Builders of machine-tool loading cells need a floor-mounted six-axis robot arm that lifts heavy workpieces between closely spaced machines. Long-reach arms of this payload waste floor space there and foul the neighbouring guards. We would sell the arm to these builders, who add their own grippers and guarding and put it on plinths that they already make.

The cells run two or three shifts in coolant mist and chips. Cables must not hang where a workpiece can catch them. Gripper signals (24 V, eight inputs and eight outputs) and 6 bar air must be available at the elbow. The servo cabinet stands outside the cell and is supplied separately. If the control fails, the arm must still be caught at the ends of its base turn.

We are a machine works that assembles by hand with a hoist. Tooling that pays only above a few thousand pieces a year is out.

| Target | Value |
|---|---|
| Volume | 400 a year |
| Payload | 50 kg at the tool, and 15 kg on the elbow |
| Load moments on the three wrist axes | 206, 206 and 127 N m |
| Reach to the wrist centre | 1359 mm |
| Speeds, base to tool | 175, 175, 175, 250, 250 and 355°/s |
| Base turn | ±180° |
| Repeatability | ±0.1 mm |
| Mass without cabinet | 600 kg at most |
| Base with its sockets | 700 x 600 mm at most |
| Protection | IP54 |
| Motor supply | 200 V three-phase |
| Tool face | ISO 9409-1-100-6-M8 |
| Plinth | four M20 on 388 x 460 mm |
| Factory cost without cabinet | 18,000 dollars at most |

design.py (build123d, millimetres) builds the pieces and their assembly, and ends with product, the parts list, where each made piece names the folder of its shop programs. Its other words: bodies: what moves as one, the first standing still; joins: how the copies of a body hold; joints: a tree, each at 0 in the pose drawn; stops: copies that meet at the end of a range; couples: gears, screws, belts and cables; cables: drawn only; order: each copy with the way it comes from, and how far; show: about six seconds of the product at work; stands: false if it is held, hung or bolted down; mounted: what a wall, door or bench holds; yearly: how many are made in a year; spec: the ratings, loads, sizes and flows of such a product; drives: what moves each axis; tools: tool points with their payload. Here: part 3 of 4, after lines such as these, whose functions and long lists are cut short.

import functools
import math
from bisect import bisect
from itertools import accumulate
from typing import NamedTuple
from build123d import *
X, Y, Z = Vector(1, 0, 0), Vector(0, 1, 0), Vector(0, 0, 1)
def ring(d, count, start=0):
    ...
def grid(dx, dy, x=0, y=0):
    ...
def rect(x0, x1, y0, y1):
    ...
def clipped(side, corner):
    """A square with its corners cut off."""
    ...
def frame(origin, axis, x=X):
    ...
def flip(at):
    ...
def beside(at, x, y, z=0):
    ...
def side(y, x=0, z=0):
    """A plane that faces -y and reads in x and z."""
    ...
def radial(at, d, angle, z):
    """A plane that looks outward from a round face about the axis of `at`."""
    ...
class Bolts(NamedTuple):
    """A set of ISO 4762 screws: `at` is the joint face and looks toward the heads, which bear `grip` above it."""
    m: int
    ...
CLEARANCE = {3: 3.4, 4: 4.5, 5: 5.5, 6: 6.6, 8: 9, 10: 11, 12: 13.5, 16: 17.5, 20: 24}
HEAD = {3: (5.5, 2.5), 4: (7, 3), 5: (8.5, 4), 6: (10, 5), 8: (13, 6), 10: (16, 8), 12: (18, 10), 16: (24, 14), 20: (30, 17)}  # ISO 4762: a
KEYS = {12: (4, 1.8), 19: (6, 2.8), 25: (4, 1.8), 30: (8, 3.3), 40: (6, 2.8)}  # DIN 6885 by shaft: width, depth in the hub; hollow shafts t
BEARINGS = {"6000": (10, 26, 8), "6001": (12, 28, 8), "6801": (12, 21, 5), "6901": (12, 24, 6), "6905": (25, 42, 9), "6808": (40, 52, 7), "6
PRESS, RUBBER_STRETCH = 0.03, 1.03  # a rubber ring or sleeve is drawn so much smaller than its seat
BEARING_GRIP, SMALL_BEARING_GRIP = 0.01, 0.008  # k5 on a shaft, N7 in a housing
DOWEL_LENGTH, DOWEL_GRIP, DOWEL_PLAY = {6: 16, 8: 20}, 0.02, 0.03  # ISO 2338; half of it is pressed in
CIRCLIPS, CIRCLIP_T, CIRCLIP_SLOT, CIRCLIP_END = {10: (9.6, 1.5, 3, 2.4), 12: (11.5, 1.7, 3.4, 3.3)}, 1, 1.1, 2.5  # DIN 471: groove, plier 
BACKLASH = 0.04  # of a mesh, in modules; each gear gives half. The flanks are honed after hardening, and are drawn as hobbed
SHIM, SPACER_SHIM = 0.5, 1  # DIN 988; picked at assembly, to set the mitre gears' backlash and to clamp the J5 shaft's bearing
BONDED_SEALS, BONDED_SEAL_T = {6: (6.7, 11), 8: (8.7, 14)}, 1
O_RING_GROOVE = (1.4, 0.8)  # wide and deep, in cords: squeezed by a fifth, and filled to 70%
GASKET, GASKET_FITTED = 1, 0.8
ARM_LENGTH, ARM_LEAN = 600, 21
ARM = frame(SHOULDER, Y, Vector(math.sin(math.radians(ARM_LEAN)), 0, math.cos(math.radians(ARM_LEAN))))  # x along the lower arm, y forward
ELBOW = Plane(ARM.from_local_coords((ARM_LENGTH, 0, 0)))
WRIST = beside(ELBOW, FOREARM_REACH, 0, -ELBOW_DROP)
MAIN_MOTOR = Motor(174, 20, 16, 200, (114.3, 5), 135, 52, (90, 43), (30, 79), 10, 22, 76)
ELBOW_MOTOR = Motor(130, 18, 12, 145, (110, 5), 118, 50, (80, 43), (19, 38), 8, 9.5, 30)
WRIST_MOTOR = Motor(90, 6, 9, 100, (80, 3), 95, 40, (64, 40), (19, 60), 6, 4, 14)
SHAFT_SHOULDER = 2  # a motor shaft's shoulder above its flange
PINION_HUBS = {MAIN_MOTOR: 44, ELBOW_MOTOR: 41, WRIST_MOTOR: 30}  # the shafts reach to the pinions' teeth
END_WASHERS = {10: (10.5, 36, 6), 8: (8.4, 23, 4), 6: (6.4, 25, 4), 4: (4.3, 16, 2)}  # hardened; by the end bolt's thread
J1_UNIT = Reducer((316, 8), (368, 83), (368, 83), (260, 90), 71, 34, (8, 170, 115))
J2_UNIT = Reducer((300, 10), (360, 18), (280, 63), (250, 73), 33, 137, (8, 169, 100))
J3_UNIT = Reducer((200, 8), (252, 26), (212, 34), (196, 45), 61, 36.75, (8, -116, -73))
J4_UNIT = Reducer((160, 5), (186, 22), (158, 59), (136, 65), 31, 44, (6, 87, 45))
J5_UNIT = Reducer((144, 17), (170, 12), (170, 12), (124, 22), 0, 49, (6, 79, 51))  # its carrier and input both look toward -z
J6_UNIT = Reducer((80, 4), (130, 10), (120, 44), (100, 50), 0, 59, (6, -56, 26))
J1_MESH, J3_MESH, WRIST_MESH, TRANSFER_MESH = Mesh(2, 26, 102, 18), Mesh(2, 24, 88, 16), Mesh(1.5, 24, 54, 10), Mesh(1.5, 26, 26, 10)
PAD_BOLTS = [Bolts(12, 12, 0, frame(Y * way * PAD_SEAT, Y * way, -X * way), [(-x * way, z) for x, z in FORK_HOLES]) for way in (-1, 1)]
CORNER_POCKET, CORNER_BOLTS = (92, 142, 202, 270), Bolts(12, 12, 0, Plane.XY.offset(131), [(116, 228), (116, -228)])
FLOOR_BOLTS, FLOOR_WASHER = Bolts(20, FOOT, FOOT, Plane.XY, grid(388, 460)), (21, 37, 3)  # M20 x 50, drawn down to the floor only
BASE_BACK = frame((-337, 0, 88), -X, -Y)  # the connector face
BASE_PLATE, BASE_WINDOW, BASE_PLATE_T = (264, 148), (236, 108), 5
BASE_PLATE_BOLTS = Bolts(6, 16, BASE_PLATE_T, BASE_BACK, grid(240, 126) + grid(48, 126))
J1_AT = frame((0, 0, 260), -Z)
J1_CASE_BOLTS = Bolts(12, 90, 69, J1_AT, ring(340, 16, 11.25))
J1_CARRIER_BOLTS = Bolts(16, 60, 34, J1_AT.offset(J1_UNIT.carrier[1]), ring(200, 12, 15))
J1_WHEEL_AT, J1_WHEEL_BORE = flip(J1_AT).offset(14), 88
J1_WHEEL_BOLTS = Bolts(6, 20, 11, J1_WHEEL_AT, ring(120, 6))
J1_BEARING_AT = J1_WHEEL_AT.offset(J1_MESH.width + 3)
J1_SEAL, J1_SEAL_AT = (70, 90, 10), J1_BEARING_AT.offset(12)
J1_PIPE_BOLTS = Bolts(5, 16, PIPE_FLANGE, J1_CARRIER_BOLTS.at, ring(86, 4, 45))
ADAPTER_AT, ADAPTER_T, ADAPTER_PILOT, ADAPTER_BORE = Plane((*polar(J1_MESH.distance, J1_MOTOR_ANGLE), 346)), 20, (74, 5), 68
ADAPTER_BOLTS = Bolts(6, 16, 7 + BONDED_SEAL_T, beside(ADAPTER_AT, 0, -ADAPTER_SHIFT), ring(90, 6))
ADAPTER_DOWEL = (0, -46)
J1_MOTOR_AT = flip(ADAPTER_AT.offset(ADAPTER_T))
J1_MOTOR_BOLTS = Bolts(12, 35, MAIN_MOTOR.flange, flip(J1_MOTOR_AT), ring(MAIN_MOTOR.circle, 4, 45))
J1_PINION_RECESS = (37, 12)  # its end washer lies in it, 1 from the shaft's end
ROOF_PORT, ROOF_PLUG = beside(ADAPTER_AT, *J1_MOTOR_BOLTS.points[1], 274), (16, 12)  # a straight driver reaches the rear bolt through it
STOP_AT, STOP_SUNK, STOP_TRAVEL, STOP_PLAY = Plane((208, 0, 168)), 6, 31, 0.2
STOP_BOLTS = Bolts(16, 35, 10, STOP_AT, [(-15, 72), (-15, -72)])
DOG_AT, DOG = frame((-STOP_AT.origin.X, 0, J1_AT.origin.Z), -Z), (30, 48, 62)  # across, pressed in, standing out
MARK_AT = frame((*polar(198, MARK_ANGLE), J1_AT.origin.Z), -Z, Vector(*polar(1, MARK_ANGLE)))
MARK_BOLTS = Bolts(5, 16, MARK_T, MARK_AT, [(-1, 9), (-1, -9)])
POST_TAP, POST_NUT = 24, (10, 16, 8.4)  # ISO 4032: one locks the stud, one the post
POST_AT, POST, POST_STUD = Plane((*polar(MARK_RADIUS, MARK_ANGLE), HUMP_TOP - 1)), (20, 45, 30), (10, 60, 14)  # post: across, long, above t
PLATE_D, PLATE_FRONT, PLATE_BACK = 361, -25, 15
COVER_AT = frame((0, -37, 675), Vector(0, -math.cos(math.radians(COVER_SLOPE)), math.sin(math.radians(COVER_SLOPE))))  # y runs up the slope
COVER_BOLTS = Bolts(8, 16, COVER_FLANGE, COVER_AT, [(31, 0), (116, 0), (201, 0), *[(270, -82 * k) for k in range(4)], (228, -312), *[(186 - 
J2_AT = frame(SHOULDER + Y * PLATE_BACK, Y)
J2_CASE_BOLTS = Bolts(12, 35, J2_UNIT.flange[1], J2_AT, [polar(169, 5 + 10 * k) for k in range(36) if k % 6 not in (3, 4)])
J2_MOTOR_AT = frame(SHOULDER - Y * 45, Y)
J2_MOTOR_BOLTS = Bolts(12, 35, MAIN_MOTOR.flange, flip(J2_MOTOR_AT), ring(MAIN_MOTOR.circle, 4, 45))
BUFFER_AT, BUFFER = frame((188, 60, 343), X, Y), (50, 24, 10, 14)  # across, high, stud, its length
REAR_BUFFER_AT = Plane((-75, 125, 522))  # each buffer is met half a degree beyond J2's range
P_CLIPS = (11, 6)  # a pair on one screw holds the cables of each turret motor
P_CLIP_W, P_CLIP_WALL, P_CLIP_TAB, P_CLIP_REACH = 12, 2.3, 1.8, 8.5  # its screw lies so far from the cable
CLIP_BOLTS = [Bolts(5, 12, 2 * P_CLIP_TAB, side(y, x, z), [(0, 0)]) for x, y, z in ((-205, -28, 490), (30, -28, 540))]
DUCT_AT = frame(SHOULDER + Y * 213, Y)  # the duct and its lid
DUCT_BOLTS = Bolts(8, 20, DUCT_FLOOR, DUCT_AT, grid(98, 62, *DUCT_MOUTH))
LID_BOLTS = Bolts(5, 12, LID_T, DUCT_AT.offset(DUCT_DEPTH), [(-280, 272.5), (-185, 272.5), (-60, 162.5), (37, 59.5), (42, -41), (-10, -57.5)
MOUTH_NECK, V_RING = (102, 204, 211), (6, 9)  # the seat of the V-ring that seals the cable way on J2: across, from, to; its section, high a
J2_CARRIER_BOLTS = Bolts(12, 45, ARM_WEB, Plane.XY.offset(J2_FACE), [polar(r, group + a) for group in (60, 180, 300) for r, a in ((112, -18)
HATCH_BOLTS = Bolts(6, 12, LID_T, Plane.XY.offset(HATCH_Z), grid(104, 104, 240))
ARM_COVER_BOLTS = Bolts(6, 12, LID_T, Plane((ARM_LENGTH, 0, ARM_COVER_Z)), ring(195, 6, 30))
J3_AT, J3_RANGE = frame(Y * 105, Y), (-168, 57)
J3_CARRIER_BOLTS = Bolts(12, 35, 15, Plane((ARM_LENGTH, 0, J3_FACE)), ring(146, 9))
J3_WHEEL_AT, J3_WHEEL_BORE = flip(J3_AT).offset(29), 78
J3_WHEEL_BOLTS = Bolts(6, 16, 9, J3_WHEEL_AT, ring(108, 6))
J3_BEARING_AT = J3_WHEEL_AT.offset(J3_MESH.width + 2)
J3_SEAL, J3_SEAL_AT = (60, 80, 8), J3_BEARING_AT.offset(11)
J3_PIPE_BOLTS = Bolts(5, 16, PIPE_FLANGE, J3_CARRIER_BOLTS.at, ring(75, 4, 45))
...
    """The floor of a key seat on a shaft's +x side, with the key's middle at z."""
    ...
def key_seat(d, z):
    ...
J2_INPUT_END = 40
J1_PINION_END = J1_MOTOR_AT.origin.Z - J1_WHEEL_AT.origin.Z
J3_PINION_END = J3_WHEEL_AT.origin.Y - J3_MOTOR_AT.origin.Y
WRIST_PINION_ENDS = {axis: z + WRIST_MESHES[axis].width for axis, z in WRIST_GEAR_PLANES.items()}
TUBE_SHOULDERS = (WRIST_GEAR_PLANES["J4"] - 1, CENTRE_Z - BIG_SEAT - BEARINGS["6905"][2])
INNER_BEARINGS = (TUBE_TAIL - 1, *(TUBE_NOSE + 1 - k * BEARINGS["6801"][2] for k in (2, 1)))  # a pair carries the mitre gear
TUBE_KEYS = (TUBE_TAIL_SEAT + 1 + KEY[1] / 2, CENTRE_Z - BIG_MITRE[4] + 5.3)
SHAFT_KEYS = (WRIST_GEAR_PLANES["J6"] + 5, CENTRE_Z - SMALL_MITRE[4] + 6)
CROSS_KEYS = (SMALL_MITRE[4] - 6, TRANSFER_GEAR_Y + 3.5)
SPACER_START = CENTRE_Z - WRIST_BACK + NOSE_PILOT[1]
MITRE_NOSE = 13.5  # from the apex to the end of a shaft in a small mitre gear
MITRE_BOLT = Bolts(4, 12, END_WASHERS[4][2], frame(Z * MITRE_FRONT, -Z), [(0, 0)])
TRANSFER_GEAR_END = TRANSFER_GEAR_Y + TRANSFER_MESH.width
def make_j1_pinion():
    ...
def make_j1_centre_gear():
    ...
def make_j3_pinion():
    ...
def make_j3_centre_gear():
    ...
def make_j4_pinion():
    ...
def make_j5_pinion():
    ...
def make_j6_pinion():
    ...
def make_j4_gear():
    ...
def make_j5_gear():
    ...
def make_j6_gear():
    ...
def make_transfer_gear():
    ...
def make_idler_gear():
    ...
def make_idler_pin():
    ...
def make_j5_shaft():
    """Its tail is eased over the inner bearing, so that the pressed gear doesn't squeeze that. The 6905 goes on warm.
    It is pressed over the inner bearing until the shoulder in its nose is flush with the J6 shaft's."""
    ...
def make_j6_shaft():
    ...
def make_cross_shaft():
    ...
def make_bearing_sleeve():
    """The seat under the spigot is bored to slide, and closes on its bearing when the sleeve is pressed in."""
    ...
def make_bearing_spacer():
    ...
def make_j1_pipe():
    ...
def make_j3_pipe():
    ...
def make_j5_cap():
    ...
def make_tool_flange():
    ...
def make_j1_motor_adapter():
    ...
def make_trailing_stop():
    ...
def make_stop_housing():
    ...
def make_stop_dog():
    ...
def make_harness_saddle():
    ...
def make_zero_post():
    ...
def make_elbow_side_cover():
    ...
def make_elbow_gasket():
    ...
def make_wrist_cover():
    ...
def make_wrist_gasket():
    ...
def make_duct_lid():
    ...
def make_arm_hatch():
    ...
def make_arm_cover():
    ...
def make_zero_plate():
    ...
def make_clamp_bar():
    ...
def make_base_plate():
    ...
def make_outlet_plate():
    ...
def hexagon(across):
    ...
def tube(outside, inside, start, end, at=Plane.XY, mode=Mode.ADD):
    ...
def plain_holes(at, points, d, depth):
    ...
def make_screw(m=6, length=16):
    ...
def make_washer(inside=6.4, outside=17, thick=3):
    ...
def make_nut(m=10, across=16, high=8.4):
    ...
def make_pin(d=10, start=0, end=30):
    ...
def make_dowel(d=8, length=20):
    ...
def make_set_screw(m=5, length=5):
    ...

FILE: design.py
@functools.cache
def make_circlip(d=12, lug=3.3, back=1.8):
    """Sprung into its groove; it thins toward its lugs."""
    groove, hole, wide, gap = CIRCLIPS[d]
    inner, across = groove / 2, (gap + wide) / 2
    with BuildPart() as circlip:
        with BuildSketch():
            with Locations((0, 0.2 * back)):
                Circle(inner + 0.8 * back)
            with Locations((-across, -0.6 * inner), (across, -0.6 * inner)):
                Rectangle(wide, inner + lug, align=(Align.CENTER, Align.MAX))
            Circle(inner + lug, mode=Mode.INTERSECT)
            Circle(inner, mode=Mode.SUBTRACT)
            Rectangle(gap, inner + 2 * lug, align=(Align.CENTER, Align.MAX), mode=Mode.SUBTRACT)
            with Locations(*[(way * across, -math.sqrt((inner + lug - hole) ** 2 - across ** 2)) for way in (1, -1)]):
                Circle(hole / 2, mode=Mode.SUBTRACT)
        extrude(amount=CIRCLIP_T)
    return circlip.part


def clip_centre(d):
    """Where a P-clip holds its cable, seen from its screw."""
    return Vector(-d / 2 - P_CLIP_REACH, 0, d / 2 + P_CLIP_WALL)


@functools.cache
def make_p_clip(d=11):
    """Band and lining as one; the cable runs along y."""
    loop = frame(clip_centre(d), Y)
    with BuildPart() as clip:
        block(Plane.XY, [(x, y, 4 * (x > 0)) for x, y in rect(loop.origin.X + 1, P_CLIP_W / 2, -P_CLIP_W / 2, P_CLIP_W / 2)], P_CLIP_TAB, draft=0)
        tube(d + 2 * P_CLIP_WALL, d, -P_CLIP_W / 2 - 1, P_CLIP_W / 2 + 1, loop)
        tube(5.3, 0, 0, P_CLIP_TAB, mode=Mode.SUBTRACT)
    return clip.part


def make_v_ring():
    """As fitted, with its lip bent back by the face that it runs on."""
    (high, wide), seat = V_RING, MOUTH_NECK[0] / 2
    with BuildPart() as seal:
        turned([(seat + a * high if a else seat / RUBBER_STRETCH, b * wide) for a, b in ((0, 0), (0.65, 0), (1, 0.55), (1, 0.61), (0.33, 0.61), (1.03, 0.91), (0.97, 1), (0, 0.72))])
    return seal.part


def make_buffer():
    d, high, m, stud = BUFFER
    with BuildPart() as buffer:
        turned([(0, -stud), (m / 2, -stud), (m / 2, 0), (d / 2, 0), (d / 2, high, 6), (0, high)])
    return buffer.part


def make_key():
    with BuildPart() as key:
        with BuildSketch():
            SlotOverall(KEY[1], KEY[0])
        extrude(amount=KEY[0])
    return key.part


@functools.cache
def make_inner_ring(name="6901"):
    d, outside, wide = BEARINGS[name]
    with BuildPart() as inner:
        tube(d + 0.318 * (outside - d), d, 0, wide)
    return inner.part


@functools.cache
def make_outer_ring(name="6901"):
    """With its balls, and its seals if it has any, which lie back from the faces."""
    d, outside, wide = BEARINGS[name]
    near, far = (d + 0.324 * (outside - d)) / 2, (d + 0.78 * (outside - d)) / 2
    with BuildPart() as outer:
        turned([(near, 0.3), (far, 0.3), (far, 0), (outside / 2, 0), (outside / 2, wide), (far, wide), (far, wide - 0.3), (near, wide - 0.3)])
    return outer.part

def make_lip_seal(d=70, outside=90, wide=10):
    r, room = d / 2, (outside - d) / 2
    case = [(0.93, 0), (1, 0.1), (1, 0.9), (0.93, 1), (0.76, 1), (0.72, 0.95), (0.72, 0.28)]
    lip = [(0.3, 0.28), (0.25, 0.42), (0.38, 0.6), (0.38, 0.85), (0.23, 0.95), (0, 0.72), (0.205, 0.28), (0.22, 0)]
    with BuildPart() as seal:
        turned([(r + a * room, b * wide) for a, b in case + lip])
    return seal.part


def round_spigot(seat):
    """Bore and cord of the O-ring that lies round a spigot."""
    return round(seat) + 2, 1.5 if seat in (80, 144, 160) else 2.5


def o_ring_groove(at, size):
    (hole, cord), (wide, deep) = size, O_RING_GROOVE
    tube(hole + 2 * wide * cord, hole, -deep * cord, 0, at, Mode.SUBTRACT)


def make_o_ring(size=(82, 1.5)):
    hole, cord = size
    with BuildPart() as o_ring:
        Torus((hole + cord) / 2, cord / 2)
    return o_ring.part


def o_ring_in(at, size):
    """The ring in the groove under the face `at`."""
    return at * Pos(0, 0, -O_RING_GROOVE[1] * size[1] / 2) * make_o_ring(size)


@functools.cache
def make_bonded_seal(m=8):
    """As tightened: the rubber lip lies flush with its steel ring."""
    return make_washer(*BONDED_SEALS[m], BONDED_SEAL_T)


@functools.cache
def make_shim(inside=12, outside=18, thick=SHIM):
    return make_washer(inside + 0.1, outside - 0.2, thick)


def make_clamp_pad(sizes=CLAMP_PAD):
    long, wide, thick = sizes
    with BuildPart() as pad:
        block(Plane.XY, grid(wide, long), -thick, draft=0)
    return pad.part


def make_earth_terminal():
    """Its wire leaves along -x."""
    hole, across, thick, start, end, sleeve = EARTH_TERMINAL
    with BuildPart() as terminal:
        tube(across, 0, 0, thick)
        block(Plane.XY, rect(-start - 2, 0, -2.4, 2.4), thick, draft=0)
        tube(sleeve, 0, start, end, frame(Z * (sleeve / 2), -X, Y))
        tube(hole, 0, 0, thick, mode=Mode.SUBTRACT)
    return terminal.part


def make_anchor():
    return make_screw(FLOOR_BOLTS.m, FLOOR_BOLTS.length + FLOOR_WASHER[2])


def shaft_key(d, start, end):
    """The key that a bought shaft comes with."""
    width, depth = KEYS[round(d)]
    block(Plane.XY.offset(start), rect(d / 2 - 2, d / 2 + depth - 0.3, 0.02 - width / 2, width / 2 - 0.02), end - start, draft=0)


def motor_waist(motor):
    return min(motor.side, motor.circle - HEAD[motor_bolt(motor)][0] - 5)


def motor_bolt(motor):
    return {MAIN_MOTOR: J1_MOTOR_BOLTS, ELBOW_MOTOR: J3_MOTOR_BOLTS, WRIST_MOTOR: WRIST_MOTOR_BOLTS}[motor].m


def power_socket(motor):
    return frame((motor.side * 0.39 + PLUG_THREAD + 1, 0, -motor.stator - motor.brake / 2), X, -Z)


def power_plug(motor):
    return {MAIN_MOTOR: MAIN_PLUG, ELBOW_MOTOR: ELBOW_PLUG, WRIST_MOTOR: POWER_PLUG}[motor]


def signal_socket(motor):
    return frame((motor.encoder[0] / 2 + PLUG_THREAD + 1, 0, -motor.stator - motor.brake - motor.encoder[1] / 2), X, -Z)


@functools.cache
def make_stator(motor=MAIN_MOTOR):
    waist = motor_waist(motor)
    with BuildPart() as stator:
        block(Plane.XY, clipped(motor.side, motor.corner), -motor.flange, draft=0)
        block(Plane.XY, clipped(waist, 0.293 * waist), -motor.stator, draft=0)
        turned([(0.31 * motor.spigot[0], 0), *spigot(motor.spigot[0], 0, motor.spigot[1]), (0.31 * motor.spigot[0], motor.spigot[1])])
        tube(0.56 * motor.side, 0, 8 - motor.stator, -motor.flange - 6, mode=Mode.SUBTRACT)
        tube(motor.shaft[0] + 5, 0, -motor.stator, 0, mode=Mode.SUBTRACT)
        plain_holes(Plane.XY, ring(motor.circle, 4, 45), CLEARANCE[motor_bolt(motor)], motor.flange)
        o_ring_groove(Plane.XY, round_spigot(motor.spigot[0]))
    return stator.part


@functools.cache
def make_brake(motor=MAIN_MOTOR):
    front, back = -motor.stator, -motor.stator - motor.brake
    with BuildPart() as brake:
        turned([(0, back), *stepped([(0.78 * motor.side, front)], back, 2), (0, front)])
        boss(power_socket(motor), power_plug(motor)[0], -PLUG_THREAD - 4, 0)
        tube(0.62 * motor.side, 0, front - 15, front - 8, mode=Mode.SUBTRACT)
        tube(motor.shaft[0] + 5, 0, back, front, mode=Mode.SUBTRACT)
    return brake.part


@functools.cache
def make_encoder(motor=MAIN_MOTOR):
    (d, long), front = motor.encoder, -motor.stator - motor.brake
    with BuildPart() as encoder:
        turned([(0, front - long), (d / 2, front - long, 8), (d / 2, front), (0, front)])
        boss(signal_socket(motor), SIGNAL_PLUG[0], -PLUG_THREAD - 4, 0)
        tube(0.7 * d, 0, front - 16, front, mode=Mode.SUBTRACT)
    return encoder.part


@functools.cache
def make_rotor(motor=MAIN_MOTOR):
    """Shaft, magnets, brake disc and code disc."""
    (d, long), back = motor.shaft, -motor.stator - motor.brake
    steps = [(0.6 * motor.encoder[0], back - 8), (d + 4, -motor.stator - 14), (0.6 * motor.side, -motor.stator - 9), (d + 4, 10 - motor.stator), (0.56 * motor.side - 2, -motor.flange - 8), (d + 4, SHAFT_SHOULDER), (d, long)]
    with BuildPart() as rotor:
        turned([(0, back - 10), *stepped(steps, back - 10, 0.3), (0, long)])
        shaft_key(d, 6, long - 2)
        plain_holes(Plane.XY.offset(long), [(0, 0)], motor.end_thread, 3 * motor.end_thread)
    return rotor.part


@functools.cache
def make_plug(sizes=POWER_PLUG):
    """A keyed elbow plug with a coupling nut; its cable leaves along +x."""
    thread, nut, high, long = sizes
    with BuildPart() as plug:
        turned([(thread / 2, -PLUG_THREAD), (nut / 2, -PLUG_THREAD), (nut / 2, 1), (nut / 2 - 2, 2), (nut / 2 - 2, 2 * high, 3), (0, 2 * high), (0, 0), (thread / 2, 0)])
        boss(frame(Z * high, X, Y), nut - 6, long, 3)
    return plug.part


def pin_hole(at, unit, x):
    plain_holes(at, [(x, 0)], unit.pins[0], DOWEL_LENGTH[unit.pins[0]] / 2)


def make_reducer_case(unit=J1_UNIT, bolts=J1_CASE_BOLTS):
    """The pin ring, with the outer races of the main bearings and the output seal."""
    (pilot, sunk), (flange, thick), (body, high) = unit.spigot, unit.flange, unit.body
    mouth = {J5_UNIT: unit.carrier[0] + 8, J6_UNIT: 44}.get(unit, pilot - 8)
    with BuildPart() as case:
        turned([(0, -sunk), *stepped([(pilot, 0), (body, high)], -sunk), (0, high)])
        if unit == J6_UNIT:
            block(Plane.XY, clipped(flange, 9), thick, draft=0)
        else:
            turned([(0, 0), *stepped([(flange, thick)], 0, 1), (0, thick)])
        tube(mouth, 0, -sunk, 2.5, mode=Mode.SUBTRACT)
        tube(unit.carrier[0] + 1, 0, 2.5, high, mode=Mode.SUBTRACT)
        pin_hole(flip(Plane.XY), unit, unit.pins[1])
        plain_holes(Plane.XY.offset(thick), bolts.points, CLEARANCE[bolts.m], thick)
        if bolts.grip < thick:
            plain_holes(Plane.XY.offset(thick), bolts.points, HEAD[bolts.m][0] + 2, thick - bolts.grip)
        o_ring_groove(flip(Plane.XY), round_spigot(pilot))
        if unit in CASE_OUTLETS:
            plain_holes(CASE_OUTLETS[unit].offset(1), [(0, 0)], OUTLET_PLUG[0], (flange - unit.carrier[0]) / 2 + 1)
        if unit in CASE_MARKS:
            witness(radial(Plane.XY, *CASE_MARKS[unit]))
        if unit == J5_UNIT:
            o_ring_groove(Plane.XY.offset(thick), FACE_RINGS["J5 cap"])
    return case.part


def make_reducer_carrier(unit=J1_UNIT, sun=(90, 32), threads=(), o_ring=None):
    """The output, with its cranks and cycloid discs; `sun` is the room of the input."""
    d, high = unit.carrier
    with BuildPart() as carrier:
        turned([(0, 3), *stepped([(d, high)], 3), (0, high)])
        pin_hole(Plane.XY.offset(high), unit, unit.pins[2])
        tube(sun[0], 0, 2, sun[1], mode=Mode.SUBTRACT)
        if unit.hollow:
            tube(unit.hollow, 0, 2, high, mode=Mode.SUBTRACT)
        for bolts in threads:
            plain_holes(Plane.XY.offset(high), bolts.points, bolts.m, bolts.reach + 4)
        if unit == J2_UNIT:
            plain_holes(Plane.XY.offset(high), [J2_OUTLET], OUTLET_PLUG[0], high)
        if o_ring:
            o_ring_groove(Plane.XY.offset(high), FACE_RINGS[o_ring])
    return carrier.part


def make_j5_carrier():
    d, low = J5_UNIT.carrier
    top = J5_CARRIER_BOLTS.grip - low
    with BuildPart() as carrier:
        turned([(0, -low), *stepped([(d, top)], -low), (0, top)])
        turned([(0, -low), (19.5, -low), (19.5, -8.5), (16.5, -8.5), (16.5, 5), (0, 5)], mode=Mode.SUBTRACT)
        plain_holes(Plane.XY.offset(top), J5_CARRIER_BOLTS.points, CLEARANCE[J5_CARRIER_BOLTS.m], top + low)
        pin_hole(flip(Plane.XY).offset(low), J5_UNIT, J5_UNIT.pins[2])
        o_ring_groove(flip(Plane.XY).offset(low), FACE_RINGS["J5 carrier"])
    return carrier.part


def make_hollow_input(unit=J1_UNIT, pilot=J1_WHEEL_BORE, bolts=J1_WHEEL_BOLTS, seat=14, shoulder=35, bearing="6816"):
    """The sun gear of a hollow reducer, with a flange for the centre gear and a journal beyond it."""
    journal, _, wide = BEARINGS[bearing]
    with BuildPart() as sun:
        turned([(unit.hollow / 2 + 1.5, -shoulder - wide), *stepped([(journal + BEARING_GRIP, -shoulder), (pilot, -seat), (pilot + 48, 10 - seat), (pilot, 25)], -shoulder - wide), (unit.hollow / 2 + 1.5, 25)])
        plain_holes(flip(Plane.XY).offset(seat), bolts.points, bolts.m, 10)
    return sun.part


def make_j2_input():
    (d, long), start = MAIN_MOTOR.shaft, J2_MOTOR_AT.origin.Y - PLATE_BACK
    with BuildPart() as sun:
        turned([(0, start + SHAFT_SHOULDER), *stepped([(PINION_HUBS[MAIN_MOTOR], start + long + 5), (32, J2_INPUT_END)], start + SHAFT_SHOULDER), (0, J2_INPUT_END)])
        tube(CLEARANCE[MAIN_MOTOR.end_thread], 0, start, J2_INPUT_END, mode=Mode.SUBTRACT)
        tube(d + 0.02, 0, start, start + long + 1, mode=Mode.SUBTRACT)
        keyway(d, start, start + long + 1)
    return sun.part


def make_keyed_input(steps=((12, 0), (18, 20)), start=-14, hole=0, end_thread=0):
    """The input shaft of a wrist reducer: its first step takes a keyed gear. The one with an end thread has a loose key, which goes in after the shim."""
    with BuildPart() as sun:
        turned([(hole / 2, start), *stepped(steps, start), (hole / 2, steps[-1][1])])
        if end_thread:
            key_seat(SHAFT[1], CROSS_KEYS[0])
            plain_holes(frame(Z * start, -Z), [(0, 0)], end_thread, 3 * end_thread)
        else:
            shaft_key(steps[0][0], max(start + 1, steps[0][1] - 11), steps[0][1] - 1)
    return sun.part


@functools.cache
def make_mitre_gear(sizes=SMALL_MITRE):
    """A stock mitre gear with straight teeth: its apex is the origin, its hub looks along +z, a tooth stands on +x."""
    teeth, width, hole, hub, back = sizes
    cone, m = MITRE_MODULE * teeth / 2 * math.sqrt(2), MITRE_MODULE
    small = 1 - width / cone
    point = lambda high, share=1: (share * (cone + high) / math.sqrt(2), share * (cone - high) / math.sqrt(2))
    flank = involute(m, teeth * math.sqrt(2), BACKLASH * m / 2)
    gap = [(r * math.cos(t := math.radians(180 / teeth / math.sqrt(2) - a)) - cone, r * math.sin(t)) for r, a in flank]
    gap += [(gap[-1][0] + 1, gap[-1][1] + 0.7)]
    corners = [Vector((cone + h) / math.sqrt(2), way * t, (cone - h) / math.sqrt(2)) for way in (1, -1) for h, t in gap[::way]]
    with BuildPart() as mitre:
        front, heel = point(-1.6 * m, small), point(-2 * m)
        turned([((hole - MITRE_GRIP) / 2, front[1]), front, point(m, small), point(m), heel, (hub / 2, heel[1]), (hub / 2, back), ((hole - MITRE_GRIP) / 2, back)])
        cutter = Solid.make_loft([Wire.make_polygon([p * share for p in corners]) for share in (small - 0.1, 1.1)], ruled=True)
        add([cutter.rotate(Axis.Z, (k + 0.5) * 360 / teeth) for k in range(teeth)], mode=Mode.SUBTRACT)
        keyway(hole, 0, back)
        if sizes == BIG_MITRE:
            plain_holes(radial(Plane.XY, hub + 2, 90, MITRE_SET_SCREW[2]), [(0, 0)], MITRE_SET_SCREW[0], MITRE_SET_SCREW[1] + 2)
    return mitre.part


def make_socket(more=0):
    wide, long, high = SOCKET[0], SOCKET[1] + more, SOCKET[2]
    with BuildPart() as socket:
        block(Plane.XY, grid(wide, long), SOCKET_FLANGE, 4, draft=0)
        block(Plane.XY, grid(wide - 4, long - 20), high - 12, 4, draft=0)
        block(Plane.XY.offset(high - 12), grid(wide, long - 19), 12, 4, 3, edge=2)  # its dust cap
        across, band, thick = SOCKET_LEVER
        for way in (1, -1):
            tube(8, 0, 0, across / 2 - 1, frame(Z * 16, X * way, Y))  # the pivots of its locking lever
            block(frame(X * way * across / 2, X * way, Y * way), rect(-band / 2, band / 2, 10, high - 4), -thick, 5, draft=0)
        block(Plane.XY, grid(SOCKET_CUTOUT[0] - 2, SOCKET_CUTOUT[1] + more - 4), -10, 3, draft=0)
        plain_holes(Plane.XY.offset(SOCKET_FLANGE), grid(SOCKET_HOLES[0], SOCKET_HOLES[1] + more), CLEARANCE[4], SOCKET_FLANGE)
    return socket.part


def make_battery_box():
    wide, long, high = BATTERY_BOX
    with BuildPart() as box:
        block(Plane.XY, grid(wide + 4, BATTERY_HOLES[1] + 10), SOCKET_FLANGE, 4, draft=0)
        block(Plane.XY.offset(-BATTERY_SUNK), grid(wide, long), high, 14, draft=0, edge=4)
        tube(BUSH[0], 0, -BUSH[1], 0, beside(Plane.XY, *BATTERY_BUSH, -BATTERY_SUNK))
        plain_holes(Plane.XY.offset(SOCKET_FLANGE), grid(*BATTERY_HOLES), CLEARANCE[4], SOCKET_FLANGE)
    return box.part


def make_air_union():
    thread, long, across, high = AIR_UNION
    with BuildPart() as union:
        block(Plane.XY, hexagon(across), high / 2, draft=0)
        tube(thread, 0, -long, high)
        tube(6, 0, -long, high, mode=Mode.SUBTRACT)
    return union.part


# ================================================================ where things sit
def meshed(driver, teeth, at, own_teeth):
    """The place `at`, turned about its axis until its teeth lie in the gaps of the driver's; and how fast it then turns."""
    a, b = Plane(driver), Plane(at)
    between = b.origin - a.origin
    to_b = b.z_dir if between.length < 1e-6 or abs(a.z_dir.dot(b.z_dir)) < 0.5 else (between - a.z_dir * between.dot(a.z_dir)).normalized()
    to_a = a.z_dir if abs(a.z_dir.dot(b.z_dir)) < 0.5 else -to_b
    angle = lambda plane, way: math.degrees(math.atan2(way.dot(plane.y_dir), way.dot(plane.x_dir)))
    sense = round(a.z_dir.cross(to_b).dot(b.z_dir.cross(to_a)))
    return at * Rot(0, 0, angle(b, to_a) + sense * (0.5 - angle(a, to_b) * teeth / 360) * 360 / own_teeth), sense * teeth / own_teeth


arm, elbow, wrist = ARM.location, ELBOW.location, WRIST.location
gearbox = elbow * GEARBOX_AT.location
unit_at = {"J1": J1_AT.location, "J2": J2_AT.location, "J3": elbow * J3_AT.location, "J4": gearbox * J4_AT.location, "J5": wrist * J5_AT.location, "J6": wrist * J6_AT.location}
UNITS = dict(zip(unit_at, (J1_UNIT, J2_UNIT, J3_UNIT, J4_UNIT, J5_UNIT, J6_UNIT)))
MOTORS = dict(zip(unit_at, (MAIN_MOTOR, MAIN_MOTOR, ELBOW_MOTOR, WRIST_MOTOR, WRIST_MOTOR, WRIST_MOTOR)))
motor_at = {"J1": J1_MOTOR_AT.location, "J2": J2_MOTOR_AT.location, "J3": elbow * J3_MOTOR_AT.location, **{axis: gearbox * at.location for axis, at in WRIST_MOTORS.items()}}
# Which way each motor's power and encoder sockets look, and which way their plugs are turned.
SOCKET_TURNS = {"J1": (180, 180, 90, 90), "J2": (90, 90, 110, 90), "J3": (-45, 90, 0, 270), "J4": (180, 180, 270, 270), "J5": (180, 180, 270, 270), "J6": (60, 60, 90, 90)}
brake_at = {axis: at * Rot(0, 0, SOCKET_TURNS[axis][0]) for axis, at in motor_at.items()}
encoder_at = {axis: at * Rot(0, 0, SOCKET_TURNS[axis][1]) for axis, at in motor_at.items()}
power_plug_at = {axis: at * power_socket(MOTORS[axis]).location * Rot(0, 0, SOCKET_TURNS[axis][2]) for axis, at in brake_at.items()}
signal_plug_at = {axis: at * signal_socket(MOTORS[axis]).location * Rot(0, 0, SOCKET_TURNS[axis][3]) for axis, at in encoder_at.items()}

j1_gear, j3_gear = J1_WHEEL_AT.location, elbow * J3_WHEEL_AT.location
rotor_at, first_stage = {"J2": motor_at["J2"]}, {}
for axis, wheel, mesh in (("J1", j1_gear, J1_MESH), ("J3", j3_gear, J3_MESH), *((axis, gearbox, mesh) for axis, mesh in WRIST_MESHES.items())):
    rotor_at[axis], first_stage[axis] = meshed(wheel, mesh.wheel, motor_at[axis], mesh.pinion)
mitre_pinions = wrist * frame(Vector(), -X, Y).location
j5_mitre, j5_turn = meshed(mitre_pinions, BIG_MITRE[0], wrist * side(0).location, BIG_MITRE[0])
cross, cross_turn = meshed(mitre_pinions, SMALL_MITRE[0], wrist * frame(Vector(), Y).location, SMALL_MITRE[0])
idler, idler_turn = meshed(cross, TRANSFER_MESH.wheel, wrist * frame(X * TRANSFER / 2, Y).location, TRANSFER_MESH.wheel)
transfer, transfer_turn = meshed(idler, TRANSFER_MESH.wheel, wrist * frame(X * TRANSFER, Y).location, TRANSFER_MESH.wheel)
j6_mitre, j6_turn = meshed(transfer, SMALL_MITRE[0], wrist * frame(X * TRANSFER, X, Y).location, SMALL_MITRE[0])
sleeve_bearings = [at * Pos(0, 0, z) for at in (cross, transfer) for z in (SMALL_SEAT, SLEEVE_END - BEARINGS["6001"][2])]
idler_pin = wrist * frame((TRANSFER / 2, CHEEK[1], 0), Y).location
bearing_at = {"6816": [J1_BEARING_AT.location], "6814": [elbow * J3_BEARING_AT.location], "6801": [gearbox * Pos(0, 0, z) for z in INNER_BEARINGS],
              "6905": [gearbox * Pos(0, 0, TUBE_SHOULDERS[1])], "6901": [gearbox * Pos(0, 0, TAIL_BEARING_Z)], "6001": sleeve_bearings, "6808": [cross * Pos(0, 0, SLEEVE_END - BEARINGS["6808"][2])], "6000": [idler_pin * Pos(0, 0, IDLER_PIN[3])]}
keys_at = [*[gearbox * key_at(TUBE[2], z).location for z in TUBE_KEYS], *[gearbox * key_at(SHAFT[1], z).location for z in SHAFT_KEYS], *[at * key_at(SHAFT[1], z).location for at in (cross, transfer) for z in CROSS_KEYS],
           j6_mitre * key_at(SHAFT[1], CROSS_KEYS[0]).location]
carrier_at = {**unit_at, **{axis: unit_at[axis] * Rot(0, 0, ARM_LEAN - 90) for axis in ("J2", "J3")}}
pins_at = {axis: [unit_at[axis] * Pos(unit.pins[1], 0), carrier_at[axis] * Pos(unit.pins[2], 0, unit.carrier[1] * (-1 if axis == "J5" else 1))] for axis, unit in UNITS.items()}
dowels_at = {8: pins_at["J1"] + pins_at["J2"] + pins_at["J3"], 6: [*pins_at["J4"], *pins_at["J5"], *pins_at["J6"], *[gearbox * Pos(*at) for at in GEARBOX_DOWELS], wrist * WRIST_REAR.location * Pos(*NOSE_DOWEL), ADAPTER_BOLTS.at.location * Pos(*ADAPTER_DOWEL)]}
PINION_ENDS = {"J1": J1_PINION_END - J1_PINION_RECESS[1], "J3": J3_PINION_END, **dict.fromkeys(WRIST_MOTORS, WRIST_PINION_ENDS["J4"])}
END_BOLTS = {axis: Bolts(m := MOTORS[axis].end_thread, length, END_WASHERS[m][2], Plane.XY.offset(PINION_ENDS[axis]), [(0, 0)]) for axis, length in {"J1": 30, "J3": 25, "J4": 20, "J5": 20, "J6": 20}.items()}
base_plate, outlet_plate = BASE_BACK.offset(BASE_PLATE_T).location, elbow * OUTLET_AT.offset(OUTLET_T).location
unions_at = [base_plate * Pos(*BASE_AIR), outlet_plate * Pos(*OUTLET_AIR)]
tool_sockets_at = [outlet_plate * Pos(*at) for at in OUTLET_SOCKETS]
clamps_at = [link * clamp.at.location for link, clamp in ((Location(), BASE_CLAMP), (DUCT_AT.location, DUCT_CLAMP), (arm, ARM_CLAMP), (elbow, ELBOW_CLAMP))]
terminals_at = [link * earth.at.location * Pos(*earth.points[0]) for link, earth in ((Location(), BASE_EARTH), (arm, ARM_EARTH))]
cap_at = unit_at["J5"] * Pos(0, 0, J5_UNIT.flange[1])
face_ring_at = {"Adapter": ADAPTER_BOLTS.at.location, "J1 pipe": J1_PIPE_BOLTS.at.location, "J2 carrier": arm * J2_CARRIER_BOLTS.at.location, "J3 pipe": arm * J3_PIPE_BOLTS.at.location,
                "J4 carrier": gearbox * FOREARM_BOLTS.at.location, "Forearm": wrist * WRIST_REAR.location, "J5 carrier": wrist * flip(J5_FACE).location, "J5 cap": cap_at}
gasket_sunk = Pos(0, 0, (GASKET_FITTED - GASKET) / 2)
outlets_at = {axis: carrier_at[axis] * Pos(*J2_OUTLET, unit.carrier[1]) if axis == "J2" else unit_at[axis] * CASE_OUTLETS[unit].location for axis, unit in UNITS.items() if axis != "J5"}
clips_at = {d: [bolts.at.location * Pos(0, 0, k * P_CLIP_TAB) * Rot(0, 0, 180 * (k != n)) for n, bolts in enumerate(CLIP_BOLTS)] for k, d in enumerate(P_CLIPS)}
set_screw_at = radial(Plane.XY, BIG_MITRE[2] - MITRE_SLIDE + 2 * MITRE_SET_SCREW[1], 90, MITRE_SET_SCREW[2])

SCREWS = {  # the set, the link in whose frame it is given, the body that carries it
    "Base plate screw": (BASE_PLATE_BOLTS, Location(), "base"),
    "Base socket screw": (BASE_SOCKET_BOLTS, Location(), "base"),
    "Base clamp screw": (BASE_CLAMP, Location(), "base"),
    "Turret clamp screw": (TURRET_CLAMP, Location(), "turret"),
    "Duct clamp screw": (DUCT_CLAMP, DUCT_AT.location, "turret"),
    "Arm clamp screw": (ARM_CLAMP, arm, "lower arm"),
    "Elbow clamp screw": (ELBOW_CLAMP, elbow, "elbow"),
    "Saddle screw": (SADDLE_BOLTS, elbow, "elbow"),
    "Base earth screw": (BASE_EARTH, Location(), "base"),
    "Arm earth screw": (ARM_EARTH, arm, "lower arm"),
    "J1 carrier bolt": (J1_CARRIER_BOLTS, Location(), "base"),
    "J1 pipe screw": (J1_PIPE_BOLTS, Location(), "base"),
    "J1 gear screw": (J1_WHEEL_BOLTS, Location(), "J1 gear"),
    "J1 case bolt": (J1_CASE_BOLTS, Location(), "turret"),
    "Adapter screw": (ADAPTER_BOLTS, Location(), "turret"),
    "J1 motor bolt": (J1_MOTOR_BOLTS, Location(), "turret"),
    "Stop housing bolt": (STOP_BOLTS, Location(), "base"),
    "Near pad screw": (PAD_BOLTS[0], Location(), "base"),
    "Far pad screw": (PAD_BOLTS[1], Location(), "base"),
    "Corner screw": (CORNER_BOLTS, Location(), "base"),
    "J1 clip screw": (CLIP_BOLTS[0], Location(), "turret"),
    "J2 clip screw": (CLIP_BOLTS[1], Location(), "turret"),
    "Zero plate screw": (MARK_BOLTS, Location(), "turret"),
    "J2 case bolt": (J2_CASE_BOLTS, Location(), "turret"),

    "J2 input bolt": (Bolts(MAIN_MOTOR.end_thread, 45, 0, J2_AT.offset(J2_INPUT_END), [(0, 0)]), Location(), "J2 rotor"),
    "J2 motor bolt": (J2_MOTOR_BOLTS, Location(), "turret"),
    "Shoulder cover screw": (COVER_BOLTS, Location(), "turret"),
    "Duct screw": (DUCT_BOLTS, Location(), "turret"),
    "Duct lid screw": (LID_BOLTS, Location(), "turret"),
    "J1 grease bolt": (J1_GREASE, Location(), "turret"),
    "J1 vent bolt": (J1_VENT, Location(), "turret"),
    "J2 grease bolt": (J2_GREASE, Location(), "turret"),
    "J2 carrier bolt": (J2_CARRIER_BOLTS, arm, "lower arm"),
    "J3 carrier bolt": (J3_CARRIER_BOLTS, arm, "lower arm"),
    "Hatch screw": (HATCH_BOLTS, arm, "lower arm"),
    "Arm cover screw": (ARM_COVER_BOLTS, arm, "lower arm"),
    "J3 pipe screw": (J3_PIPE_BOLTS, arm, "lower arm"),
    "J3 gear screw": (J3_WHEEL_BOLTS, elbow, "J3 gear"),
    "J3 case bolt": (J3_CASE_BOLTS, elbow, "elbow"),
    "J3 motor bolt": (J3_MOTOR_BOLTS, elbow, "elbow"),
    "J3 grease bolt": (J3_GREASE, elbow, "elbow"),
    "J3 vent bolt": (J3_VENT, elbow, "elbow"),
    "Elbow pad screw": (LOAD_BOLTS, elbow, "elbow"),
    "Side cover screw": (SIDE_BOLTS, elbow, "elbow"),
    "Outlet plate screw": (OUTLET_BOLTS, elbow, "elbow"),
    "Outlet socket screw": (OUTLET_SOCKET_BOLTS, elbow, "elbow"),
    "Motor cover rear screw": (TRAY_FLAT_BOLTS, elbow, "elbow"),
    "Motor cover front screw": (TRAY_SLANT_BOLTS, elbow, "elbow"),
    "Gearbox bolt": (GEARBOX_BOLTS, gearbox, "elbow"),
    "Gearbox grease bolt": (GEARBOX_GREASE, gearbox, "elbow"),
    "Wrist motor bolt": (WRIST_MOTOR_BOLTS, gearbox, "elbow"),
    "J4 case bolt": (J4_CASE_BOLTS, gearbox, "elbow"),
    "Forearm bolt": (FOREARM_BOLTS, gearbox, "forearm"),
    "Wrist body bolt": (NOSE_BOLTS, wrist, "forearm"),
    "J5 carrier bolt": (J5_CARRIER_BOLTS, wrist, "forearm"),
    "J5 case bolt": (J5_CASE_BOLTS, wrist, "swing"),
    "Wrist grease bolt": (WRIST_GREASE, wrist, "swing"),
    "Wrist vent bolt": (WRIST_VENT, cap_at, "swing"),
    "J6 grease bolt": (J6_GREASE, wrist, "swing"),
    "Lower access bolt": (SET_SCREW_PORT, wrist, "forearm"),
    "Front access bolt": (END_SCREW_PORT, wrist, "forearm"),
    "J6 shaft screw": (MITRE_BOLT, mitre_pinions, "J6 shaft"),
    "J6 input screw": (MITRE_BOLT, j6_mitre, "J6 input"),
    "Wrist cover screw": (WRIST_COVER_BOLTS, wrist, "swing"),
    "J6 case bolt": (J6_CASE_BOLTS, wrist, "swing"),
    "Tool flange screw": (TOOL_BOLTS, wrist, "flange"),
    **{f"{axis} pinion bolt": (bolts, rotor_at[axis], f"{axis} rotor") for axis, bolts in END_BOLTS.items()},
}
CARRIER_THREADS = {"J1": (J1_CARRIER_BOLTS, J1_PIPE_BOLTS), "J2": (J2_CARRIER_BOLTS,), "J3": (J3_CARRIER_BOLTS, J3_PIPE_BOLTS), "J4": (FOREARM_BOLTS,), "J6": (TOOL_BOLTS,)}
SEALED = {"Plug seal": [name for name in SCREWS if name.endswith(("grease bolt", "vent bolt", "access bolt"))], "Adapter seal": ["Adapter screw"]}


def bonded_seals(kind):
    return [place * Pos(0, 0, -BONDED_SEAL_T) * make_bonded_seal(bolts.m) for bolts, link, _ in map(SCREWS.get, SEALED[kind]) for place in bolts.places(link)]


def face_ring(name):
    return o_ring_in(face_ring_at[name], FACE_RINGS[name])


def motor_ring(axis):
    return o_ring_in(motor_at[axis], round_spigot(MOTORS[axis].spigot[0]))


def reducer_ring(axis):
    return o_ring_in(unit_at[axis] * Rot(180, 0, 0), round_spigot(UNITS[axis].spigot[0]))


def screws(name):
    bolts, link, _ = SCREWS[name]
    return [place * make_screw(bolts.m, bolts.length) for place in bolts.places(link)]


if __name__ == "__main__":
    socket, key, clamp_pad, terminal = make_socket(), make_key(), make_clamp_pad(), make_earth_terminal()
    sleeve, cross_shaft, transfer_gear, clamp_bar = make_bearing_sleeve(), make_cross_shaft(), make_transfer_gear(), make_clamp_bar()
    big_motors, small_motors = ("J1", "J2"), ("J4", "J5", "J6")
    assembly = Compound(children=[
        make_base(),  # Base-1
        *[at * make_washer(*FLOOR_WASHER) for at in FLOOR_BOLTS.places()],  # Anchor washer
        *[at * Pos(0, 0, FLOOR_WASHER[2]) * make_anchor() for at in FLOOR_BOLTS.places()],  # Anchor screw
        BASE_BACK.location * make_base_plate(),  # Base plate-1
        base_plate * Pos(*POWER_SOCKET) * Rot(0, 0, 90) * make_socket(SIZE_24B),  # Power socket-1
        base_plate * Pos(*SIGNAL_SOCKET) * Rot(0, 0, 90) * socket,  # Signal socket-1
        base_plate * Pos(*BATTERY_AT) * make_battery_box(),  # Battery box-1
        *[at * make_air_union() for at in unions_at],  # Air union
        *[at * Pos(0, 0, -thick - 4) * make_nut(AIR_UNION[0], AIR_UNION[2], 4) for at, thick in zip(unions_at, (BASE_PLATE_T, OUTLET_T))],  # Union nut
        STOP_AT.location * make_trailing_stop(),  # Trailing stop-1
        STOP_AT.location * make_stop_housing(),  # Stop housing-1
        POST_AT.location * Pos(0, 0, POST_STUD[1] - POST_STUD[2]) * make_pin(POST_STUD[0], -POST_STUD[1], 0),  # Post stud-1
        *[POST_AT.location * Pos(0, 0, z) * make_nut(*POST_NUT) for z in (0, POST[2] - POST_NUT[2])],  # Post nut
        POST_AT.location * Pos(0, 0, POST[2]) * make_zero_post(),  # Zero post-1
        unit_at["J1"] * make_reducer_case(J1_UNIT, J1_CASE_BOLTS),  # J1 reducer case-1
        unit_at["J1"] * make_reducer_carrier(J1_UNIT, (J1_WHEEL_BORE + 1, 26), CARRIER_THREADS["J1"], "J1 pipe"),  # J1 reducer carrier-1
        unit_at["J1"] * make_hollow_input(),  # J1 reducer input-1
        J1_PIPE_BOLTS.at.location * make_j1_pipe(),  # J1 pipe-1
        j1_gear * make_j1_centre_gear(),  # J1 centre gear-1
        J1_SEAL_AT.location * Pos(0, 0, J1_SEAL[2]) * Rot(180, 0, 0) * make_lip_seal(*J1_SEAL),  # J1 pipe seal-1
        make_turret(),  # Turret-1
        DOG_AT.location * make_stop_dog(),  # Stop dog-1
        MARK_AT.location * make_zero_plate(),  # Zero plate-1
        *[at.location * make_buffer() for at in (BUFFER_AT, REAR_BUFFER_AT)],  # J2 buffer
        ROOF_PORT.location * make_set_screw(*ROOF_PLUG),  # Roof plug-1
        *[at * make_p_clip(P_CLIPS[0]) for at in clips_at[P_CLIPS[0]]],  # Large clip
        *[at * make_p_clip(P_CLIPS[1]) for at in clips_at[P_CLIPS[1]]],  # Small clip
        ADAPTER_AT.location * make_j1_motor_adapter(),  # J1 motor adapter-1
        *[motor_at[axis] * make_stator(MAIN_MOTOR) for axis in big_motors],  # Main motor stator
        *[rotor_at[axis] * make_rotor(MAIN_MOTOR) for axis in big_motors],  # Main motor rotor
        *[brake_at[axis] * make_brake(MAIN_MOTOR) for axis in big_motors],  # Main motor brake
        *[encoder_at[axis] * make_encoder(MAIN_MOTOR) for axis in big_motors],  # Main motor encoder
        *[motor_ring(axis) for axis in big_motors],  # Main motor O-ring
        rotor_at["J1"] * make_j1_pinion(),  # J1 pinion-1
        unit_at["J2"] * make_reducer_case(J2_UNIT, J2_CASE_BOLTS),  # J2 reducer case-1
        carrier_at["J2"] * make_reducer_carrier(J2_UNIT, (PINION_HUBS[MAIN_MOTOR] + 1, 25), CARRIER_THREADS["J2"], "J2 carrier"),  # J2 reducer carrier-1
        unit_at["J2"] * make_j2_input(),  # J2 reducer input-1
        COVER_AT.location * make_shoulder_cover(),  # Shoulder cover-1
        DUCT_AT.location * make_cable_duct(),  # Cable duct-1
        LID_BOLTS.at.location * make_duct_lid(),  # Duct lid-1
        arm * make_lower_arm(),  # Lower arm-1
        arm * Pos(0, 0, MOUTH_NECK[1]) * make_v_ring(),  # J2 V-ring-1
        arm * HATCH_BOLTS.at.location * make_arm_hatch(),  # Arm hatch-1
        arm * ARM_COVER_BOLTS.at.location * make_arm_cover(),  # Arm cover-1
        unit_at["J3"] * make_reducer_case(J3_UNIT, J3_CASE_BOLTS),  # J3 reducer case-1
        carrier_at["J3"] * make_reducer_carrier(J3_UNIT, (J3_WHEEL_BORE + 1, 26), CARRIER_THREADS["J3"], "J3 pipe"),  # J3 reducer carrier-1
        unit_at["J3"] * make_hollow_input(J3_UNIT, J3_WHEEL_BORE, J3_WHEEL_BOLTS, 29, 47, "6814"),  # J3 reducer input-1
        arm * J3_PIPE_BOLTS.at.location * make_j3_pipe(),  # J3 pipe-1
        j3_gear * make_j3_centre_gear(),  # J3 centre gear-1
        elbow * J3_SEAL_AT.location * Pos(0, 0, J3_SEAL[2]) * Rot(180, 0, 0) * make_lip_seal(*J3_SEAL),  # J3 pipe seal-1
        elbow * make_elbow_housing(),  # Elbow housing-1
        elbow * J3_STOP_AT.offset(J3_STOP_SLEEVE[1] - J3_STOP_PIN[1]).location * make_dowel(*J3_STOP_PIN),  # J3 stop pin-1
        elbow * J3_STOP_AT.location * make_washer(J3_STOP_PIN[0] / RUBBER_STRETCH, *J3_STOP_SLEEVE),  # J3 stop sleeve-1
        motor_at["J3"] * make_stator(ELBOW_MOTOR),  # Elbow motor stator-1
        rotor_at["J3"] * make_rotor(ELBOW_MOTOR),  # Elbow motor rotor-1
        brake_at["J3"] * make_brake(ELBOW_MOTOR),  # Elbow motor brake-1
        encoder_at["J3"] * make_encoder(ELBOW_MOTOR),  # Elbow motor encoder-1
        motor_ring("J3"),  # Elbow motor O-ring-1
        rotor_at["J3"] * make_j3_pinion(),  # J3 pinion-1
        elbow * SIDE_BOLTS.at.location * gasket_sunk * make_elbow_gasket(),  # Elbow gasket-1
        elbow * SIDE_BOLTS.at.offset(GASKET_FITTED).location * make_elbow_side_cover(),  # Elbow side cover-1
        elbow * OUTLET_AT.location * make_outlet_plate(),  # Outlet plate-1
        tool_sockets_at[0] * socket,  # Tool socket-1
        tool_sockets_at[1] * make_socket(SIZE_SMALL),  # Small tool socket-1
        elbow * make_wrist_motor_cover(),  # Wrist motor cover-1
        gearbox * make_wrist_gearbox(),  # Wrist gearbox-1
        *[motor_at[axis] * make_stator(WRIST_MOTOR) for axis in small_motors],  # Wrist motor stator
        *[rotor_at[axis] * make_rotor(WRIST_MOTOR) for axis in small_motors],  # Wrist motor rotor
        *[brake_at[axis] * make_brake(WRIST_MOTOR) for axis in small_motors],  # Wrist motor brake
        *[encoder_at[axis] * make_encoder(WRIST_MOTOR) for axis in small_motors],  # Wrist motor encoder
        *[motor_ring(axis) for axis in small_motors],  # Wrist motor O-ring
        rotor_at["J4"] * make_j4_pinion(),  # J4 pinion-1
        rotor_at["J5"] * make_j5_pinion(),  # J5 pinion-1
        rotor_at["J6"] * make_j6_pinion(),  # J6 pinion-1
        rotor_at["J1"] * END_BOLTS["J1"].at.location * make_washer(*END_WASHERS[10]),  # J1 pinion washer-1
        rotor_at["J3"] * END_BOLTS["J3"].at.location * make_washer(*END_WASHERS[8]),  # J3 pinion washer-1
        *[rotor_at[axis] * END_BOLTS[axis].at.location * make_washer(*END_WASHERS[6]) for axis in small_motors],  # Wrist pinion washer
        *[power_plug_at[axis] * make_plug(MAIN_PLUG) for axis in big_motors],  # Main power plug
        power_plug_at["J3"] * make_plug(ELBOW_PLUG),  # Elbow power plug-1
        *[power_plug_at[axis] * make_plug(POWER_PLUG) for axis in small_motors],  # Power plug
        *[at * make_plug(SIGNAL_PLUG) for at in signal_plug_at.values()],  # Encoder plug
        gearbox * make_j4_gear(),  # J4 gear-1
        gearbox * make_j5_gear(),  # J5 gear-1
        gearbox * make_j6_gear(),  # J6 gear-1
        gearbox * make_j5_shaft(),  # J5 shaft-1
        gearbox * make_j6_shaft(),  # J6 shaft-1
        unit_at["J4"] * make_reducer_case(J4_UNIT, J4_CASE_BOLTS),  # J4 reducer case-1
        unit_at["J4"] * make_reducer_carrier(J4_UNIT, (49, 26), CARRIER_THREADS["J4"], "J4 carrier"),  # J4 reducer carrier-1
        unit_at["J4"] * make_keyed_input(((J4_HUB, WRIST_PINION_ENDS["J4"] - GEARBOX_DEPTH), (48, 25)), WRIST_GEAR_PLANES["J4"] - GEARBOX_DEPTH, J4_UNIT.hollow),  # J4 reducer input-1
        gearbox * Pos(0, 0, FOREARM_Z) * make_forearm(),  # Forearm-1
        gearbox * make_bearing_spacer(),  # Bearing spacer-1
        gearbox * Pos(0, 0, SPACER_START) * make_shim(30, 42, SPACER_SHIM),  # Spacer shim-1
        mitre_pinions * Pos(0, 0, BIG_MITRE[4]) * make_shim(25, 35),  # Large shim-1
        *[at * Pos(0, 0, SMALL_MITRE[4]) * make_shim(12, 18) for at in (mitre_pinions, cross, transfer, j6_mitre)],  # Small shim
        wrist * make_wrist_body(),  # Wrist body-1
        *[at * make_mitre_gear(BIG_MITRE) for at in (mitre_pinions, j5_mitre)],  # Large mitre gear
        *[at * make_mitre_gear(SMALL_MITRE) for at in (mitre_pinions, cross, transfer, j6_mitre)],  # Small mitre gear
        mitre_pinions * set_screw_at.location * make_set_screw(*MITRE_SET_SCREW[:2]),  # Mitre set screw-1
        *[at * MITRE_BOLT.at.location * make_washer(*END_WASHERS[MITRE_BOLT.m]) for at in (mitre_pinions, j6_mitre)],  # Mitre washer
        unit_at["J5"] * make_reducer_case(J5_UNIT, J5_CASE_BOLTS),  # J5 reducer case-1
        unit_at["J5"] * make_j5_carrier(),  # J5 reducer carrier-1
        j5_mitre * make_keyed_input(((BIG_MITRE[2] + BEARING_GRIP, BIG_MITRE[4]), (32, 64)), 23),  # J5 reducer input-1
        cap_at * make_j5_cap(),  # J5 cap-1
        wrist * make_swing_housing(),  # Swing housing-1
        wrist * frame(Y * CHEEK[0], Y).location * make_lip_seal(*CHEEK_SEAL),  # Wrist seal-1
        *[at * sleeve for at in (cross, transfer)],  # Bearing sleeve
        *[at * cross_shaft for at in (cross, transfer)],  # Cross shaft
        *[at * transfer_gear for at in (cross, transfer)],  # Transfer gear
        idler * make_idler_gear(),  # Idler gear-1
        idler_pin * make_idler_pin(),  # Idler pin-1
        *[at * Pos(0, 0, TRANSFER_GEAR_END) * make_circlip(SHAFT[1]) for at in (cross, transfer)],  # Shaft circlip
        idler_pin * Pos(0, 0, IDLER_PIN[3] + BEARINGS["6000"][2]) * make_circlip(IDLER_PIN[0]),  # Idler circlip-1
        wrist * WRIST_COVER_BOLTS.at.location * gasket_sunk * make_wrist_gasket(),  # Wrist gasket-1
        wrist * WRIST_COVER_BOLTS.at.offset(GASKET_FITTED).location * make_wrist_cover(),  # Wrist cover-1
        unit_at["J6"] * make_reducer_case(J6_UNIT, J6_CASE_BOLTS),  # J6 reducer case-1
        unit_at["J6"] * make_reducer_carrier(J6_UNIT, (19, 21), CARRIER_THREADS["J6"]),  # J6 reducer carrier-1
        j6_mitre * make_keyed_input(((SMALL_MITRE[2] - MITRE_SLIDE, SMALL_SEAT), (18, SMALL_SEAT + 20)), MITRE_NOSE, end_thread=MITRE_BOLT.m),  # J6 reducer input-1
        wrist * TOOL_AT.location * make_tool_flange(),  # Tool flange-1
        *[at * key for at in keys_at],  # Key

        *[at * Pos(0, 0, -DOWEL_LENGTH[8] / 2) * make_dowel(8, DOWEL_LENGTH[8]) for at in dowels_at[8]],  # Large dowel
        *[at * Pos(0, 0, -DOWEL_LENGTH[6] / 2) * make_dowel(6, DOWEL_LENGTH[6]) for at in dowels_at[6]],  # Small dowel
        elbow * SADDLE_BOLTS.at.location * make_harness_saddle(),  # Harness saddle-1
        *[at * clamp_bar for at in clamps_at],  # Clamp bar
        *[at * clamp_pad for at in clamps_at],  # Clamp pad
        TURRET_CLAMP.at.location * clamp_bar,  # Clamp bar-5
        TURRET_CLAMP.at.location * make_clamp_pad(TURRET_PAD),  # Turret clamp pad-1
        *[at * terminal for at in terminals_at],  # Earth terminal
        reducer_ring("J1"),  # J1 O-ring-1
        reducer_ring("J2"),  # J2 O-ring-1
        reducer_ring("J3"),  # J3 O-ring-1
        reducer_ring("J4"),  # J4 O-ring-1
        reducer_ring("J5"),  # J5 O-ring-1
        reducer_ring("J6"),  # J6 O-ring-1
        face_ring("Adapter"),  # Adapter O-ring-1
        face_ring("J1 pipe"),  # J1 pipe O-ring-1
        face_ring("J2 carrier"),  # J2 carrier O-ring-1
        face_ring("J3 pipe"),  # J3 pipe O-ring-1
        face_ring("J4 carrier"),  # J4 carrier O-ring-1
        face_ring("Forearm"),  # Forearm O-ring-1
        face_ring("J5 carrier"),  # J5 carrier O-ring-1
        face_ring("J5 cap"),  # J5 cap O-ring-1
        *bonded_seals("Plug seal"),  # Plug seal
        *bonded_seals("Adapter seal"),  # Adapter seal
        *[at * make_set_screw(*OUTLET_PLUG) for at in outlets_at.values()],  # Outlet plug
        *[at * make_inner_ring("6816") for at in bearing_at["6816"]],  # Bearing 6816 inner
        *[at * make_outer_ring("6816") for at in bearing_at["6816"]],  # Bearing 6816 outer
        *[at * make_inner_ring("6814") for at in bearing_at["6814"]],  # Bearing 6814 inner
        *[at * make_outer_ring("6814") for at in bearing_at["6814"]],  # Bearing 6814 outer
        *[at * make_inner_ring("6801") for at in bearing_at["6801"]],  # Bearing 6801 inner
        *[at * make_outer_ring("6801") for at in bearing_at["6801"]],  # Bearing 6801 outer
        *[at * make_inner_ring("6905") for at in bearing_at["6905"]],  # Bearing 6905 inner
        *[at * make_outer_ring("6905") for at in bearing_at["6905"]],  # Bearing 6905 outer
        *[at * make_inner_ring("6901") for at in bearing_at["6901"]],  # Bearing 6901 inner
        *[at * make_outer_ring("6901") for at in bearing_at["6901"]],  # Bearing 6901 outer
        *[at * make_inner_ring("6808") for at in bearing_at["6808"]],  # Bearing 6808 inner
        *[at * make_outer_ring("6808") for at in bearing_at["6808"]],  # Bearing 6808 outer
        *[at * make_inner_ring("6001") for at in bearing_at["6001"]],  # Bearing 6001 inner
        *[at * make_outer_ring("6001") for at in bearing_at["6001"]],  # Bearing 6001 outer
        *[at * make_inner_ring("6000") for at in bearing_at["6000"]],  # Bearing 6000 inner
        *[at * make_outer_ring("6000") for at in bearing_at["6000"]],  # Bearing 6000 outer
        *screws("Base plate screw"),  # Base plate screw
        *screws("Base socket screw"),  # Base socket screw
        *screws("Base clamp screw"),  # Base clamp screw
        *screws("Turret clamp screw"),  # Turret clamp screw
        *screws("Duct clamp screw"),  # Duct clamp screw
        *screws("Arm clamp screw"),  # Arm clamp screw
        *screws("Elbow clamp screw"),  # Elbow clamp screw
        *screws("Saddle screw"),  # Saddle screw
        *screws("Base earth screw"),  # Base earth screw
        *screws("Arm earth screw"),  # Arm earth screw
        *screws("J1 vent bolt"),  # J1 vent bolt
        *screws("J3 vent bolt"),  # J3 vent bolt
        *screws("Wrist vent bolt"),  # Wrist vent bolt
        *screws("J1 carrier bolt"),  # J1 carrier bolt
        *screws("J1 pipe screw"),  # J1 pipe screw
        *screws("J1 gear screw"),  # J1 gear screw
        *screws("J1 case bolt"),  # J1 case bolt
        *screws("Adapter screw"),  # Adapter screw
        *screws("J1 motor bolt"),  # J1 motor bolt
        *screws("Stop housing bolt"),  # Stop housing bolt
        *screws("Near pad screw"),  # Near pad screw
        *screws("Far pad screw"),  # Far pad screw
        *screws("Corner screw"),  # Corner screw
        *screws("J1 clip screw"),  # J1 clip screw
        *screws("J2 clip screw"),  # J2 clip screw
        *screws("Zero plate screw"),  # Zero plate screw
        *screws("J2 case bolt"),  # J2 case bolt
        *screws("J2 input bolt"),  # J2 input bolt
        *screws("J2 motor bolt"),  # J2 motor bolt
        *screws("Shoulder cover screw"),  # Shoulder cover screw
        *screws("Duct screw"),  # Duct screw
        *screws("Duct lid screw"),  # Duct lid screw
        *screws("J1 grease bolt"),  # J1 grease bolt
        *screws("J2 grease bolt"),  # J2 grease bolt
        *screws("J2 carrier bolt"),  # J2 carrier bolt
        *screws("J3 carrier bolt"),  # J3 carrier bolt
        *screws("Hatch screw"),  # Hatch screw
        *screws("Arm cover screw"),  # Arm cover screw
        *screws("J3 pipe screw"),  # J3 pipe screw
        *screws("J3 gear screw"),  # J3 gear screw
        *screws("J3 case bolt"),  # J3 case bolt
        *screws("J3 motor bolt"),  # J3 motor bolt
        *screws("J3 grease bolt"),  # J3 grease bolt
        *screws("Elbow pad screw"),  # Elbow pad screw
        *screws("Side cover screw"),  # Side cover screw
        *screws("Outlet plate screw"),  # Outlet plate screw
        *screws("Outlet socket screw"),  # Outlet socket screw
        *screws("Motor cover rear screw"),  # Motor cover rear screw
        *screws("Motor cover front screw"),  # Motor cover front screw
        *screws("Gearbox bolt"),  # Gearbox bolt
        *screws("Gearbox grease bolt"),  # Gearbox grease bolt
        *screws("Wrist motor bolt"),  # Wrist motor bolt
        *screws("J4 case bolt"),  # J4 case bolt
        *screws("Forearm bolt"),  # Forearm bolt
        *screws("Wrist body bolt"),  # Wrist body bolt
        *screws("J5 carrier bolt"),  # J5 carrier bolt
        *screws("J5 case bolt"),  # J5 case bolt
        *screws("Wrist grease bolt"),  # Wrist grease bolt
        *screws("J6 grease bolt"),  # J6 grease bolt
        *screws("Lower access bolt"),  # Lower access bolt
        *screws("Front access bolt"),  # Front access bolt
        *screws("J6 shaft screw"),  # J6 shaft screw
        *screws("J6 input screw"),  # J6 input screw
        *screws("Wrist cover screw"),  # Wrist cover screw
        *screws("J6 case bolt"),  # J6 case bolt
        *screws("Tool flange screw"),  # Tool flange screw
        *screws("J1 pinion bolt"),  # J1 pinion bolt
        *screws("J3 pinion bolt"),  # J3 pinion bolt
        *screws("J4 pinion bolt"),  # J4 pinion bolt
        *screws("J5 pinion bolt"),  # J5 pinion bolt
        *screws("J6 pinion bolt"),  # J6 pinion bolt
    ])


# ================================================================ the product
YELLOW, GREY, BLACK = "#f8d800 paint", "#3c3c3e paint", "black paint"
IRON, DUCTILE, CAST_ALU, GEAR_STEEL, SHEET_ALU, SHEET_STEEL = "cast iron", "ductile iron", "aluminium A356", "case-hardening steel 16MnCr5", "aluminium 5052-H32", "mild steel S235"
